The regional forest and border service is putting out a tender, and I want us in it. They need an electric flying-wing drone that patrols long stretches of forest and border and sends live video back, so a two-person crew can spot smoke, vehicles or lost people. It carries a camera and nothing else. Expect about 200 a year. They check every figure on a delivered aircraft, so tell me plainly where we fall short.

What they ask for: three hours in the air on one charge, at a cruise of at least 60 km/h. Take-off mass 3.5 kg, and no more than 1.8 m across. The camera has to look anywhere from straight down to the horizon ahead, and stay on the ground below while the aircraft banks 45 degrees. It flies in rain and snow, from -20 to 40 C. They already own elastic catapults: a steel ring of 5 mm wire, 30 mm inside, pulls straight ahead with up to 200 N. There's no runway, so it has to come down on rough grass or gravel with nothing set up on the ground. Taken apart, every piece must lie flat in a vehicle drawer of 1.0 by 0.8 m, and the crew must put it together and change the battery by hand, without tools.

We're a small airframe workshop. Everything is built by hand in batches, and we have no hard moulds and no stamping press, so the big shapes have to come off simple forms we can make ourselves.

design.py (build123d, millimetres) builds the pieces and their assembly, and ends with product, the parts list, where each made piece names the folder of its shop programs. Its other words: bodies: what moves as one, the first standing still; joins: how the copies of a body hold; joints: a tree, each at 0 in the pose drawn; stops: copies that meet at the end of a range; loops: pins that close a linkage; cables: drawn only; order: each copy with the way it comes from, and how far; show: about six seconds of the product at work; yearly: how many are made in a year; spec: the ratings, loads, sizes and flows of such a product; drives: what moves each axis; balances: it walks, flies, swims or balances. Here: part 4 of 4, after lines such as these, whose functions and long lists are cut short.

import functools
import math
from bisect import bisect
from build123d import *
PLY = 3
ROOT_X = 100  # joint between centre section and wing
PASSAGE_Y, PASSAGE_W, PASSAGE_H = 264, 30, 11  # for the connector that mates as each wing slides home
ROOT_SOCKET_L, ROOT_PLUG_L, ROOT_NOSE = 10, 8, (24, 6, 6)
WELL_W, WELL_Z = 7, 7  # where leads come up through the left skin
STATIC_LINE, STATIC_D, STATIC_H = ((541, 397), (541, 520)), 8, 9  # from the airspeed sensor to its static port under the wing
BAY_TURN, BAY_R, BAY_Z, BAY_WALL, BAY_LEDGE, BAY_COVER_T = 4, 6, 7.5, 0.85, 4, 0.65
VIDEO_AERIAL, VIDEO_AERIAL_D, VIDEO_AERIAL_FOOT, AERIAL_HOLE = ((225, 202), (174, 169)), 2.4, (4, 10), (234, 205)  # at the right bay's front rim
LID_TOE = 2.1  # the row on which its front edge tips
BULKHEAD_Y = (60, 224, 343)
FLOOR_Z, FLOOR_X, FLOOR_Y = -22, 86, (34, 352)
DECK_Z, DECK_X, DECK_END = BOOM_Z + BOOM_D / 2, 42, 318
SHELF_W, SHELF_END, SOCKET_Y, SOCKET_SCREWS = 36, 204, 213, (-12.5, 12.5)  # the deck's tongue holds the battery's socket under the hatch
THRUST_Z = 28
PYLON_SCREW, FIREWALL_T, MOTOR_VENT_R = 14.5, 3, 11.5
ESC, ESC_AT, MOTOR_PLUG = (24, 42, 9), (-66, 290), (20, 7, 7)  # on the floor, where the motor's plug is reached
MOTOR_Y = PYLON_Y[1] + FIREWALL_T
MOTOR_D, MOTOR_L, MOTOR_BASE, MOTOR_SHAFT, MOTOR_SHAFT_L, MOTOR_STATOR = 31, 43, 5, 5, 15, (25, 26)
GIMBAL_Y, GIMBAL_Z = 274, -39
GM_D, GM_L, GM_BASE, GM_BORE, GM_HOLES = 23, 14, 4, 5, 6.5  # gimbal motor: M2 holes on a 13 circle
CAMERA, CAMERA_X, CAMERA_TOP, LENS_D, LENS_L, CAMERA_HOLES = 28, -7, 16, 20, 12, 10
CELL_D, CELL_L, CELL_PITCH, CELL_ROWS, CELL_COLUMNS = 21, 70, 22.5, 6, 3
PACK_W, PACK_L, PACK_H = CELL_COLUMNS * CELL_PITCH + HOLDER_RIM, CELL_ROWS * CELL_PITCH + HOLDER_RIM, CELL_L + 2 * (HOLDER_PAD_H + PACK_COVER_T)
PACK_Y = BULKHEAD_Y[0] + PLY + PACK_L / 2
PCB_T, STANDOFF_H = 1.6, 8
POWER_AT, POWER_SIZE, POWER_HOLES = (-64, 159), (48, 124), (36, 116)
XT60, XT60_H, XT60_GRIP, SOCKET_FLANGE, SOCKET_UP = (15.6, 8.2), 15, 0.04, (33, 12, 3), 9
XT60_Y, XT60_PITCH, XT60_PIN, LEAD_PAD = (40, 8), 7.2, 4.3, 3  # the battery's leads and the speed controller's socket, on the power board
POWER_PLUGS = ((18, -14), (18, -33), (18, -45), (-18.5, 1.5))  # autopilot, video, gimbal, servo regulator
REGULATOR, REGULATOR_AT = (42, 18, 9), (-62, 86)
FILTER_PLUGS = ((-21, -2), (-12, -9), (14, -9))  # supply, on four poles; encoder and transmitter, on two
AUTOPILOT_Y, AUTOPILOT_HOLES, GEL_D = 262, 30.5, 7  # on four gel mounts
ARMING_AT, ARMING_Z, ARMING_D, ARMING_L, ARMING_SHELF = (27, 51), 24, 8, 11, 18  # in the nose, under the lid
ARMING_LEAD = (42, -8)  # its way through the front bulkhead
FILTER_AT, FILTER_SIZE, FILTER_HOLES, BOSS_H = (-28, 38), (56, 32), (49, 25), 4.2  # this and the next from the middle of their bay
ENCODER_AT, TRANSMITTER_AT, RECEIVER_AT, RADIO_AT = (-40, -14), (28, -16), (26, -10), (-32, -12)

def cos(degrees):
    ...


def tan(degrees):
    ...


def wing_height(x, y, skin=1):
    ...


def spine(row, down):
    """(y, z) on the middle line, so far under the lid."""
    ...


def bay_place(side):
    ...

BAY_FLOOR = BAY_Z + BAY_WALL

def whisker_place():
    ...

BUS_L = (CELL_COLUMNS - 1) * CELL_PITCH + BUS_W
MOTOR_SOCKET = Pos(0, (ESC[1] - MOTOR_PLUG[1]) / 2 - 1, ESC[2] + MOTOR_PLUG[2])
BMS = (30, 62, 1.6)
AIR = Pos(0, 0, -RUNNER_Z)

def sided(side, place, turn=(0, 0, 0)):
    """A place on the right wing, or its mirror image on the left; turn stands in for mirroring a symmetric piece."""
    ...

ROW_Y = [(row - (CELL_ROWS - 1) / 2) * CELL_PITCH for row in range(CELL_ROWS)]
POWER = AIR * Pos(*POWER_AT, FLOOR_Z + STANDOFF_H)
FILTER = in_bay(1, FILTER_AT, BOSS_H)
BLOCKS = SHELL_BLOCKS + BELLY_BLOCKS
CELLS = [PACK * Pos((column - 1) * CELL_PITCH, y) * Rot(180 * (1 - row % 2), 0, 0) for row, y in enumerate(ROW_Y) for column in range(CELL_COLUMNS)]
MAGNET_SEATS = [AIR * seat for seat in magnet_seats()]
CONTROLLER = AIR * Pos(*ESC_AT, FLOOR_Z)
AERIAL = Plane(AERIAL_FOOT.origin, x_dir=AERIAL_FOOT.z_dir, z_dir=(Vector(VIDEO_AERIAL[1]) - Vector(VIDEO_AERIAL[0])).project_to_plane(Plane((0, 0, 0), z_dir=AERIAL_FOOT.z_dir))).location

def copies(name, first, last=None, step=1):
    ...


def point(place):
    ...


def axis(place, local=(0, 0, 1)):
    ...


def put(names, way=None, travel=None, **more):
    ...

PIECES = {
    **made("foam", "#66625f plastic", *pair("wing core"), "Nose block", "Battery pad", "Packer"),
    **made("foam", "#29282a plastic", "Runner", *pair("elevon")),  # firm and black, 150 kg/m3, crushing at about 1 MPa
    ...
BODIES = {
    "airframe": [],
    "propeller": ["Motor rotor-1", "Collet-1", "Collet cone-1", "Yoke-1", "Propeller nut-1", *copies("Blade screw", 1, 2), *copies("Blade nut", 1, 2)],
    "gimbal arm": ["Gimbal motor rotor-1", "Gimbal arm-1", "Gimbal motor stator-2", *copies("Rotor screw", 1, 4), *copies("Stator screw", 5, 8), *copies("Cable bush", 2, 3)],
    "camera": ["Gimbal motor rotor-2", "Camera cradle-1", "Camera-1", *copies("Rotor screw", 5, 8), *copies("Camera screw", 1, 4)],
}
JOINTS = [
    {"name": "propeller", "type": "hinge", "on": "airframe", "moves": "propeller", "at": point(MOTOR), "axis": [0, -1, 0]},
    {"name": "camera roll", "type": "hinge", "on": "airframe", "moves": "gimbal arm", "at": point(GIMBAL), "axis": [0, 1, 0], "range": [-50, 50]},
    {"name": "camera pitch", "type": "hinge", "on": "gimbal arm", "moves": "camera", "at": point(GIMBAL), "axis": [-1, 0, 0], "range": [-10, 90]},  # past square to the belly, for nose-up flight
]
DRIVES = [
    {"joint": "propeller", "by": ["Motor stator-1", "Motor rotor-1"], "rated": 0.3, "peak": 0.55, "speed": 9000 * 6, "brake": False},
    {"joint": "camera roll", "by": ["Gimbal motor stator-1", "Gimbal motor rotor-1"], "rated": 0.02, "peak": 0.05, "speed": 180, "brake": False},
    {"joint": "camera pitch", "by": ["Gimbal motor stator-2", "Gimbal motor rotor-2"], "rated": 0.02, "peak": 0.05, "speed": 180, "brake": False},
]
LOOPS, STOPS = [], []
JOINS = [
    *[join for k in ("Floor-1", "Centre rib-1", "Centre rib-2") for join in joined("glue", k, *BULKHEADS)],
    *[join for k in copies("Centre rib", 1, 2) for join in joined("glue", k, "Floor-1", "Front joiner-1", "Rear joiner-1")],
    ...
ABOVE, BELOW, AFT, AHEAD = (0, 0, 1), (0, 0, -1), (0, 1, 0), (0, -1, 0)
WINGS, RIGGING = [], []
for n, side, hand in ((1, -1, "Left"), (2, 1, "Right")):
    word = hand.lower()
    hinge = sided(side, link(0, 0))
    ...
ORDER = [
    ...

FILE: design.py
    put("@deck", path=[[0, BULKHEAD_Y[1] + PLY - SHELF_END + 1, 0], [0, 0, 40]]),
    put("Battery socket-1", path=[[0, 0, -SOCKET_UP - 2], [0, -25, 0], [0, 0, 60]]), put(copies("Socket screw", 1, 2), ABOVE, 30),
    put(copies("Standoff", 1, 4), ABOVE, 70), put(copies("Standoff screw", 1, 4), BELOW, 15),
    {"group": "power board", "steps": [put("Power board-1"), put("Power socket-1", ABOVE, 10)]},
    put("@power board", ABOVE, 60), put("Autopilot-1", ABOVE, 20), put([*copies("Board screw", 1, 8), "Power plug-2"], ABOVE, 60),
    {"group": "pylon", "steps": [put("Motor pylon-1"), put(copies("Insert", len(BLOCKS) + 1, len(BLOCKS) + 4), AFT, 10)]},
    put("@pylon", AFT, 110),
    {"group": "motor", "steps": [put("Firewall-1"), put(["Motor stator-1", "Motor rotor-1"], AFT, 10), put(copies("Motor screw", 1, 4), AHEAD, 12)]},
    put("@motor", AFT, 15), put(copies("Firewall screw", 1, 4), AFT, 70), put("Motor plug-1", ABOVE, 40),
    {"group": "gimbal", "steps": [
        put("Gimbal base-1"), put(copies("Damper", 1, 4), ABOVE, 10), put(copies("Lower damper screw", 1, 4), BELOW, 60),
        put(["Gimbal motor stator-1", "Gimbal motor rotor-1"], BELOW, 30), put([*copies("Stator screw", 1, 4), "Cable bush-1"], AFT, 10),
        put("Gimbal arm-1", BELOW, 30), put([*copies("Rotor screw", 1, 4), "Cable bush-2"], AHEAD, 70),
        put(["Gimbal motor stator-2", "Gimbal motor rotor-2"], BELOW, 30), put([*copies("Stator screw", 5, 8), "Cable bush-3"], (1, 0, 0), 20),
        put("Camera cradle-1", (-1, 0, 0), 55), put(copies("Rotor screw", 5, 8), (-1, 0, 0), 55),
        put("Camera-1", BELOW, 40), put(copies("Camera screw", 1, 4), ABOVE, 40)]},
    put("@gimbal", BELOW, 70), put(copies("Upper damper screw", 1, 4), ABOVE, 30),
    {"group": "belly", "steps": [put("Belly shell-1"), put("Camera window-1", ABOVE, 55), put("Nose strip-1", path=[[0, 10, 0], [0, 0, 30]]), put(copies("Runner", 1, 2), BELOW, 20), put(copies("Runner shoe", 1, 4), BELOW, 20)]},
    put(copies("Battery strap", 1, 2), in_place="threaded"),  # while the floor's underside is open; they are closed over the battery
    put("@belly", BELOW, 70), put([*copies("Belly screw", 1, 4), "Launch hook-1"], BELOW, 15), put(copies("Hook screw", 1, 4), ABOVE, 70),
    {"group": "shell", "steps": [put("Pod shell-1"), put("Hatch frame-1", BELOW, 80), put("Lid seal-1", ABOVE, 70), *[put(f"Frame magnet-{k}", axis(seat), 20) for k, seat in enumerate(MAGNET_SEATS, 1)]]},
    put("@shell", ABOVE, 70), put(copies("Shell screw", 1, 4), ABOVE, 40),
    *WINGS, *RIGGING,
    *[{"group": f"cell {k}", "steps": [put(f"Cell-{k}"), put(f"Insulating ring-{k}", axis(cell), 5)]} for k, cell in enumerate(CELLS, 1)],
    {"group": "battery", "steps": [put("Cell holder-1"), *[put(f"@cell {k}", ABOVE, 10) for k in range(1, len(CELLS) + 1)], put("Cell holder-2", ABOVE, 10),
                                   put(copies("Series strip", 1, 3), BELOW, 5), put([*copies("Series strip", 4, 5), *copies("Terminal strip", 1, 2)], ABOVE, 5),
                                   put("Protection board-1", (-1, 0, 0), 15), put("Pack cover-1", BELOW, 5), put("Pack cover-2", ABOVE, 5)]},
    put("@battery", ABOVE, 100), put("Power plug-1", ABOVE, 50),
    {"group": "lid", "steps": [put("Pod lid-1"), put(["Lid tongue-1", *copies("Lid magnet", 1, len(MAGNET_SEATS))], BELOW, 70)]},
    put("@lid", turn={"at": point(AIR * Pos(0, *spine(LID_TOE, 0))), "axis": [1, 0, 0], "angle": 3}, path=[[0, 6, 8.5], [0, 0, 60]]),
    {"group": "propeller", "steps": [put("Yoke-1"), put("Propeller blade-1", (-1, 0, 0), 20), put("Propeller blade-2", (1, 0, 0), 20),
                                     put("Blade screw-1", BELOW, 25), put("Blade screw-2", ABOVE, 25), put("Blade nut-1", ABOVE, 10), put("Blade nut-2", BELOW, 10)]},
    put("Collet-1", AFT, 20), put("Collet cone-1", AFT, 30), put("@propeller", AFT, 40), put("Propeller nut-1", AFT, 15),
]


def lead(d, finish, *way):
    """A cable along the corners, which are rounded; a name between them is the body that carries what follows."""
    body, corners = "airframe", []
    for item in way:
        if isinstance(item, str):
            body = item
        else:
            corners.append((body, Vector(item) + AIR.position))
    runs = [b - a for (_, a), (_, b) in zip(corners, corners[1:])]
    marks = [(*corners[0], runs[0])]
    for (body, corner), before, after in zip(corners[1:], runs, runs[1:]):
        reach = 3.25 * d * tan(before.get_angle(after) / 2)
        marks += [(body, corner - before.normalized() * reach, before), (body, corner + after.normalized() * reach, after)] if reach > 0.5 else [(body, corner, before + after)]
    marks.append((*corners[-1], runs[-1]))
    return {"d": d, "finish": f"{finish} plastic", "through": [[body, [round(v, 2) for v in at], [round(v, 3) for v in run.normalized()]] for body, at, run in marks]}


def on(place, *corners):
    return [(place * Pos(*at)).position - AIR.position for at in corners]


def left(*corners):
    return [(-x, y, z) for x, y, z in corners]


def over_wing(lift, *corners):
    return [(-x, y, wing_height(x, y) + lift) for x, y in corners]


def in_left(*corners):
    return on(sided(-1, bay_place(-1) * Pos(0, 0, BAY_FLOOR)), *[(-x, y, z) for x, y, z in corners])


def in_right(*corners):
    return on(sided(1, bay_place(1) * Pos(0, 0, BAY_FLOOR)), *corners)


def servo_lead(side):
    """From the servo, under the skin and up through the bay's floor."""
    return [(side * x, y, z) for x, y, z in ((433, 389, UNDER), (300, 335, UNDER), (242, 313.5, UNDER), (220, 315.5, 11))]


def root(side, y):
    """Where a lead ends at the root: on the pod's socket, and on the wing's plug."""
    return [(side * x, y, BAY_Z + PASSAGE_H / 2) for x in (ROOT_X - ROOT_SOCKET_L, ROOT_X + ROOT_PLUG_L)]


def to_autopilot(d, finish, side, y, socket_y):
    return lead(d, finish, root(side, y)[0], (side * 70, y, 15), (side * 50, socket_y, PILOT_Z), (side * PILOT_X, socket_y, PILOT_Z))


UNDER = 5.7  # height of the leads under the skin and the bays
PILOT_X, PILOT_Z = 18.5, 40.7  # the autopilot's sockets
POLE = XT60_PITCH / 2
PLUG_X = {"plus": POWER_AT[0] + POLE, "minus": POWER_AT[0] - POLE}
BOARD_Z = FLOOR_Z + STANDOFF_H + PCB_T
PLUG_Z, BATTERY_PLUG_Z, SOCKET_Z = BOARD_Z + XT60_H + 9, DECK_Z + SOCKET_UP + 9, DECK_Z - SOCKET_FLANGE[2] - 3
BATTERY_PAD_Y, ESC_PLUG_Y = (POWER_AT[1] + y for y in XT60_Y)
TAB_X, TAB_Z, BMS_X = -PACK_W / 2, FLOOR_Z + (PACK_H + CELL_L) / 2, -PACK_W / 2 - BMS[2]
PILOT_SUPPLY, VIDEO_SUPPLY, GIMBAL_SUPPLY, SERVO_SUPPLY = (on(POWER, (*at, PCB_T), (*at, z)) for at, z in zip(POWER_PLUGS, (19, 21, 25, 28)))
PHASE, COILS_Y = (MOTOR_VENT_R - 0.5) * cos(45), MOTOR_Y + MOTOR_BASE + 4
ESC_FRONT, ESC_TOP, PHASE_PLUG = ESC_AT[1] - ESC[1] / 2, FLOOR_Z + ESC[2], on(CONTROLLER * MOTOR_SOCKET, (0, 0, MOTOR_PLUG[2]))[0]
DRIVER_Z, IMU_Z, REGULATOR_Z = FLOOR_Z + 7.3, GIMBAL_Z - 1.3, FLOOR_Z + REGULATOR[2]
STATIC_X, STATIC_Z = -STATIC_LINE[0][0], wing_height(*STATIC_LINE[1], -1) + STATIC_H - 2.5

# Supply rails
#   21.6 V, 32 A: the cells, their fuse and the battery plug, which cuts everything; nothing cuts them off in flight, and the autopilot throttles back on low voltage
#   6 V, 8 A: the servo regulator, for both servos alone, through the autopilot's servo rail
#   6 V, 3 A: a converter on the power board, for the autopilot, which takes 0.9 A with all that it feeds
#   5 V, 1.5 A: the autopilot's own regulator, for satellite receiver, radio and airspeed sensor
#   12 V, 3 A: a converter on the power board, for the gimbal driver and, through the filter board, camera, encoder, transmitter and blower
# Drives and sensors; each cable is named below
#   Propeller motor, 30 A at peak, to which the autopilot limits it by the power board's shunts: speed controller, 40 A, which brakes it too; three phase leads on one plug
#   Servos with their potentiometers, 2.5 A each at stall: autopilot outputs 1 and 2; a three-core lead each
#   Gimbal motors with their encoders, 0.6 A each: gimbal driver; a six-core lead each
#   Camera: video encoder; a micro-coax bundle through both hollow shafts. Its inertial sensor: gimbal driver; a four-core lead beside it
#   Satellite receiver with compass, radio, airspeed sensor: serial and I2C ports of the autopilot; a lead each
#   Blower, 0.06 A: the transmitter's fan output; a two-core lead
#   Arming switch, under the lid: safety input of the autopilot, which holds the throttle off and, by a two-core lead through the right root, the transmitter on low power
# On each board, sockets that take the same plug are wired alike: the filter board's inlet has four poles, and the servo regulator's socket is of a larger series
# Each wing's leads part at its root plug. A lead of several cores is one cable, and its small plugs are left out
CABLES = [
    lead(3.4, "red", (TAB_X, PACK_Y + ROW_Y[-1], TAB_Z), (-48, PACK_Y + ROW_Y[-1], TAB_Z), (-48, SOCKET_Y, TAB_Z), (POLE, SOCKET_Y, 59), (POLE, SOCKET_Y, BATTERY_PLUG_Z)),  # battery plus
    lead(3.4, "black", (TAB_X, PACK_Y + ROW_Y[0], TAB_Z), (-50, PACK_Y + ROW_Y[0] + 3, 47), (-52, PACK_Y - 30, 38), (BMS_X, PACK_Y - 27, 36)),  # battery minus, to the fuse
    lead(3.4, "black", (BMS_X, PACK_Y + 19, 40), (-51, PACK_Y + 21, 40), (-49, SOCKET_Y, 43), (-POLE, SOCKET_Y, 55), (-POLE, SOCKET_Y, BATTERY_PLUG_Z)),  # and on to the plug
    *[lead(3.4, colour, (x, SOCKET_Y, SOCKET_Z), (x, SOCKET_Y, z), (PLUG_X[pole], BATTERY_PAD_Y, z), (PLUG_X[pole], BATTERY_PAD_Y, BOARD_Z))
      for colour, pole, x, z in (("red", "plus", POLE, -1), ("black", "minus", -POLE, 4.5))],  # from its socket to the power board
    *[lead(1, "white", (-BUS_L / 2, PACK_Y + tap, FLOOR_Z + 1.3), (-38.5, PACK_Y + tap, FLOOR_Z + 1.3), (-36, PACK_Y + tap, 0), (-35.3, PACK_Y + y, 20))
      for tap, y in ((-30, -23), (ROW_Y[3], 11), (30, 27))],  # balance leads from the lower strips, which leave the pack between its straps
    *[lead(1, "white", (-BUS_L / 2, PACK_Y + ROW_Y[row], TAB_Z + 0.7), (-41, PACK_Y + ROW_Y[row], TAB_Z + 0.7), (-41, PACK_Y + ROW_Y[row], z), (BMS_X, PACK_Y + ROW_Y[row], z))
      for row, z in ((2, 34.5), (3, 42))],  # and from the upper ones
    lead(1, "red", (TAB_X, PACK_Y + ROW_Y[-1] - 4, TAB_Z + 0.7), (-43, PACK_Y + 48, TAB_Z + 0.7), (-45, PACK_Y + 26, 32), (BMS_X - 3.5, PACK_Y + 26, 32)),  # and from the plus terminal
    *[lead(3.4, colour, (x, ESC_PLUG_Y, PLUG_Z), (x, ESC_PLUG_Y, 27), (x, 226, 9), (x, ESC_FRONT + 3, 7), (x, ESC_FRONT + 3, ESC_TOP))
      for colour, x in zip(("red", "black"), PLUG_X.values())],  # speed controller, plus and minus
    *[lead(2.7, "black", PHASE_PLUG + (k * 6.5, 0, 0), PHASE_PLUG + (k * 6.5, 0, 12), (PHASE_PLUG.X + k * 6.5, 331 - 4 * k, 11), (7 * k, 331 - 4 * k, 11), (7 * k, 356, 17),
           (x, MOTOR_Y - 15, THRUST_Z + z), (x, COILS_Y, THRUST_Z + z)) for k, x, z in ((-1, -PHASE, -PHASE), (0, PHASE, PHASE), (1, PHASE, -PHASE))],  # three phases
    lead(1.8, "white", (ESC_AT[0] + ESC[0] / 2, 296, -17), (-46, 296, -17), (-46, 290, PILOT_Z), (-6, 288, PILOT_Z), (-6, AUTOPILOT_Y + PILOT_X, PILOT_Z)),  # throttle
    lead(1.8, "red", (*ARMING_AT, ARMING_Z + PLY - ARMING_L), (*ARMING_AT, ARMING_LEAD[1]), (ARMING_LEAD[0], ARMING_AT[1], ARMING_LEAD[1]), (ARMING_LEAD[0], 190, ARMING_LEAD[1]),
         (43, 218, 17), (63, 243, 18), (63, 252.5, PILOT_Z), (PILOT_X, 252.5, PILOT_Z)),  # arming switch
    lead(2.8, "red", *PILOT_SUPPLY, (-52, 170, 5), (-52, 190, 9), (-53, 247, 9), (-48, 247, PILOT_Z), (-30, 254, PILOT_Z), (-PILOT_X, 254, PILOT_Z)),  # 6 V, current and voltage
    lead(2.2, "red", *SERVO_SUPPLY, (-78, 88, 14), (-78, 88, REGULATOR_Z)),  # to the servo regulator
    lead(2.8, "#7a4a2a", (-70, 88, REGULATOR_Z), (-70, 88, 19), (-75, 200, 18), (-75, 240, 17), (-58, 243, 46), (-2, 232, 46), (0, AUTOPILOT_Y - PILOT_X, PILOT_Z)),  # and from it to the servo rail
    lead(2.2, "red", *VIDEO_SUPPLY, (-47, 237, 7), (72, 237, 7), (74, 266, 15), root(1, 266)[0]),  # 12 V for the video, in the pod
    lead(2.2, "red", root(1, 266)[1], *in_right((-67, 3, 3), (-66, FILTER_AT[1] + FILTER_PLUGS[0][1], 7.5)), *on(FILTER, (*FILTER_PLUGS[0], PCB_T + 1.1))),  # and on to the filter board
    lead(2.2, "red", *GIMBAL_SUPPLY, (-47, 233, 11), (50, 233, 11), (52, 197, 9), (52, 197, DRIVER_Z)),  # 12 V to the gimbal driver
    lead(1.8, "white", (PILOT_X, 256, PILOT_Z), (58, 256, PILOT_Z), (58, 238, 16), (58, 197, 14), (58, 197, DRIVER_Z)),  # its commands
    lead(1.5, "black", (65, 197, DRIVER_Z), (65, 197, -8.5), (65, 246, -8.5), (52, 318, -12), (22, 318, -12), (22, 318, GIMBAL_Z), (GM_D / 2, 318, GIMBAL_Z)),  # roll motor
    lead(1.5, "black", (71, 197, DRIVER_Z), (71, 197, -8.5), (71, 246, -8.5), (56, 328.5, -9), (0.9, 328.5, -9), (0.9, 328.5, GIMBAL_Z), (0.9, 316, GIMBAL_Z),
         "gimbal arm", (0.9, 298, GIMBAL_Z), (22, 296, GIMBAL_Z), (23, GIMBAL_Y + GM_D / 2, GIMBAL_Z)),  # pitch motor
    lead(1.5, "#8a8d92", *in_right((ENCODER_AT[0], -35, 6), (ENCODER_AT[0], -46, 6), (-66, -46, 5), (-66, -6, 6)), root(1, 259)[1]),  # camera, in the wing
    lead(1.5, "#8a8d92", root(1, 259)[0], (66, 259, 9), (60, 300, -3), (59, 329, -6), (-0.9, 329, -6), (-0.9, 329, GIMBAL_Z), (-0.9, 316, GIMBAL_Z),
         "gimbal arm", (-0.9, 297.5, GIMBAL_Z), (4, 298, GIMBAL_Z + 16), (33, 294, GIMBAL_Z + 15), (33, GIMBAL_Y, GIMBAL_Z), (20, GIMBAL_Y, GIMBAL_Z), "camera", (CAMERA_X + CAMERA / 2, GIMBAL_Y, GIMBAL_Z)),  # camera
    lead(1, "white", (74, 197, DRIVER_Z), (74, 197, -8.5), (74, 247, -8.5), (57, 330.4, -11), (0, 330.4, -11), (0, 330.4, IMU_Z), (0, 316, IMU_Z),
         "gimbal arm", (0, 298, IMU_Z), (5.6, 298, GIMBAL_Z + 14.5), (31.6, 294, GIMBAL_Z + 13.6), (31.6, GIMBAL_Y, IMU_Z), (20, GIMBAL_Y, IMU_Z), "camera", (CAMERA_X + CAMERA / 2, GIMBAL_Y, IMU_Z)),  # its inertial sensor
    lead(2.2, "#e0761f", *on(FILTER, (*FILTER_PLUGS[1], PCB_T + 1.1)), *in_right((ENCODER_AT[0], 7, 7))),  # 12 V to the encoder
    lead(3, "#f0b323", *on(FILTER, (*FILTER_PLUGS[2], PCB_T + 1.5)), *in_right((-14, 12, 7.6), (9, 4, 7))),  # 12 V to the transmitter
    lead(1.2, "black", *in_right((8, 2, 2), (-12, 15, 2), (-57, 15, 2), (-66, 5.5, 7.5)), root(1, 269.5)[1]), to_autopilot(1.2, "black", 1, 269.5, 264),  # its arming signal
    lead(2, "#8a8d92", *in_right((-24, -14, 2), (8, -14, 2))),  # video, from encoder to transmitter
    lead(3.6, "#ee8a4a", *in_right((9, -2, 7), (-12, -2, 11), (-32, -18, 12), (-16, -42, 10), (10, -42, 7))),  # the transmitter's loop antenna
    lead(1.2, "#e3c56a", AERIAL.position, (*AERIAL_HOLE, AERIAL.position.Z), (*AERIAL_HOLE, 13), *in_right((TRANSMITTER_AT[0], -50, 4.6))),  # and its second one
    lead(1.2, "black", *in_right((47.5, 32, 3), (36, 32, 3), (36, 18, 3))),  # blower
    lead(2.2, "#7a4a2a", *servo_lead(1), *in_right((6, 64, 2), (-70, 64, 1.5), (-72, 9, 7)), root(1, 273)[1]), to_autopilot(2.2, "#7a4a2a", 1, 273, 268),  # right servo
    lead(2.2, "#b9b4b0", *servo_lead(-1), *in_left((-20, 54, 3), (-63, 44, 3), (-65, 12, 6)), root(-1, 275)[1]), to_autopilot(2.2, "#b9b4b0", -1, 275, 270),  # left servo
    lead(2.4, "black", *in_left((-3, 30, 4), (-58, 33, 4), (-59, 4, 6)), root(-1, 266)[1]), to_autopilot(2.4, "black", -1, 266, 262),  # satellite receiver
    lead(2.4, "black", *in_left((-54, -4, 5)), root(-1, 260)[1]), to_autopilot(2.4, "black", -1, 260, 258),  # radio
    lead(2.2, "white", (-526, 383, 12), (-482, 341, 19), *over_wing(1.3, (468, 329), (400, 293), (338, 259)), *left((328, 255.5, 27.5), (325.5, 255, 4.4), (240, 307.5, UNDER), (220, 308.5, 11)),
         *in_left((-20, 46, 3), (-60, 39, 3), (-62, 8, 6)), root(-1, 270.5)[1]), to_autopilot(2.2, "white", -1, 270.5, 266),  # airspeed sensor
    lead(3, "#dcdcd6", (STATIC_X, STATIC_LINE[0][1], WELL_Z), (STATIC_X, STATIC_LINE[0][1], STATIC_Z), (STATIC_X, STATIC_LINE[1][1] - STATIC_D / 2, STATIC_Z)),  # its static tube
    lead(1.8, "#cfc9c4", *over_wing(2, (324, 330)), *over_wing(1.1, (346, 338), (370, 322), (368, 296), (346, 268)), *left((330, 259.5, 27.5), (329, 258, 4.2), (240, 310.5, UNDER), (220, 312, 11)),
         *in_left((-2, 43, 7.5), (-24, 42, 7), (-24, 26, 6))),  # dipole
    lead(1.8, "black", *left((313, 255.5, WELL_Z - 0.9), (239, 305, UNDER), (220, 305.5, 11)), *in_left((-17, 37, 7), (-17, 26, 6))),  # stub antenna
    lead(1.8, "black", *on(sided(-1, whisker_place()), (0, 0, 0)), *left((353.7, 391, 19.5), (353, 383, 4.5), (335, 353, UNDER), (300, 338.5, UNDER), (240, 316, UNDER), (222, 319, 11)),
         *in_left((-31, 51, 9.5), (-31, 26, 6))),  # whisker antenna
]

product = {
    "name": "Flying-wing reconnaissance drone",
    "yearly": 200,
    "pieces": PIECES,
    "bodies": BODIES,
    "joins": JOINS,
    "joints": JOINTS,
    "loops": LOOPS,
    "stops": STOPS,
    "drives": DRIVES,
    "cables": CABLES,
    "order": ORDER,
    "balances": True,
    "show": [
        {"move": {"propeller": 900, "left servo": 22, "right servo": 22, "camera pitch": 70}, "seconds": 1.2, "steady": True},
        {"move": {"propeller": 1800, "left servo": 25, "right servo": -25, "camera roll": 40, "camera pitch": 45}, "seconds": 1.2, "steady": True},
        {"move": {"propeller": 2700, "left servo": -25, "right servo": 25, "camera roll": -40, "camera pitch": 20}, "seconds": 1.2, "steady": True},
        {"move": {"propeller": 3600, "left servo": 0, "right servo": 0, "camera roll": 0, "camera pitch": 0}, "seconds": 1.2, "steady": True},
        {"move": {"left blade fold": 85, "right blade fold": 85, "left servo": 15, "right servo": 15}, "seconds": 1.2},
    ],
    "spec": {"size": [1600, 730, None], "volts": 21.6, "watts": 115, "run_hours": 3, "use": "aircraft, outdoor", "celsius": [-20, 40],
             "loads": [{"on": "Launch hook-1", "newtons": 200, "way": list(AHEAD)}],  # the catapult
             "grams": 3500},
}
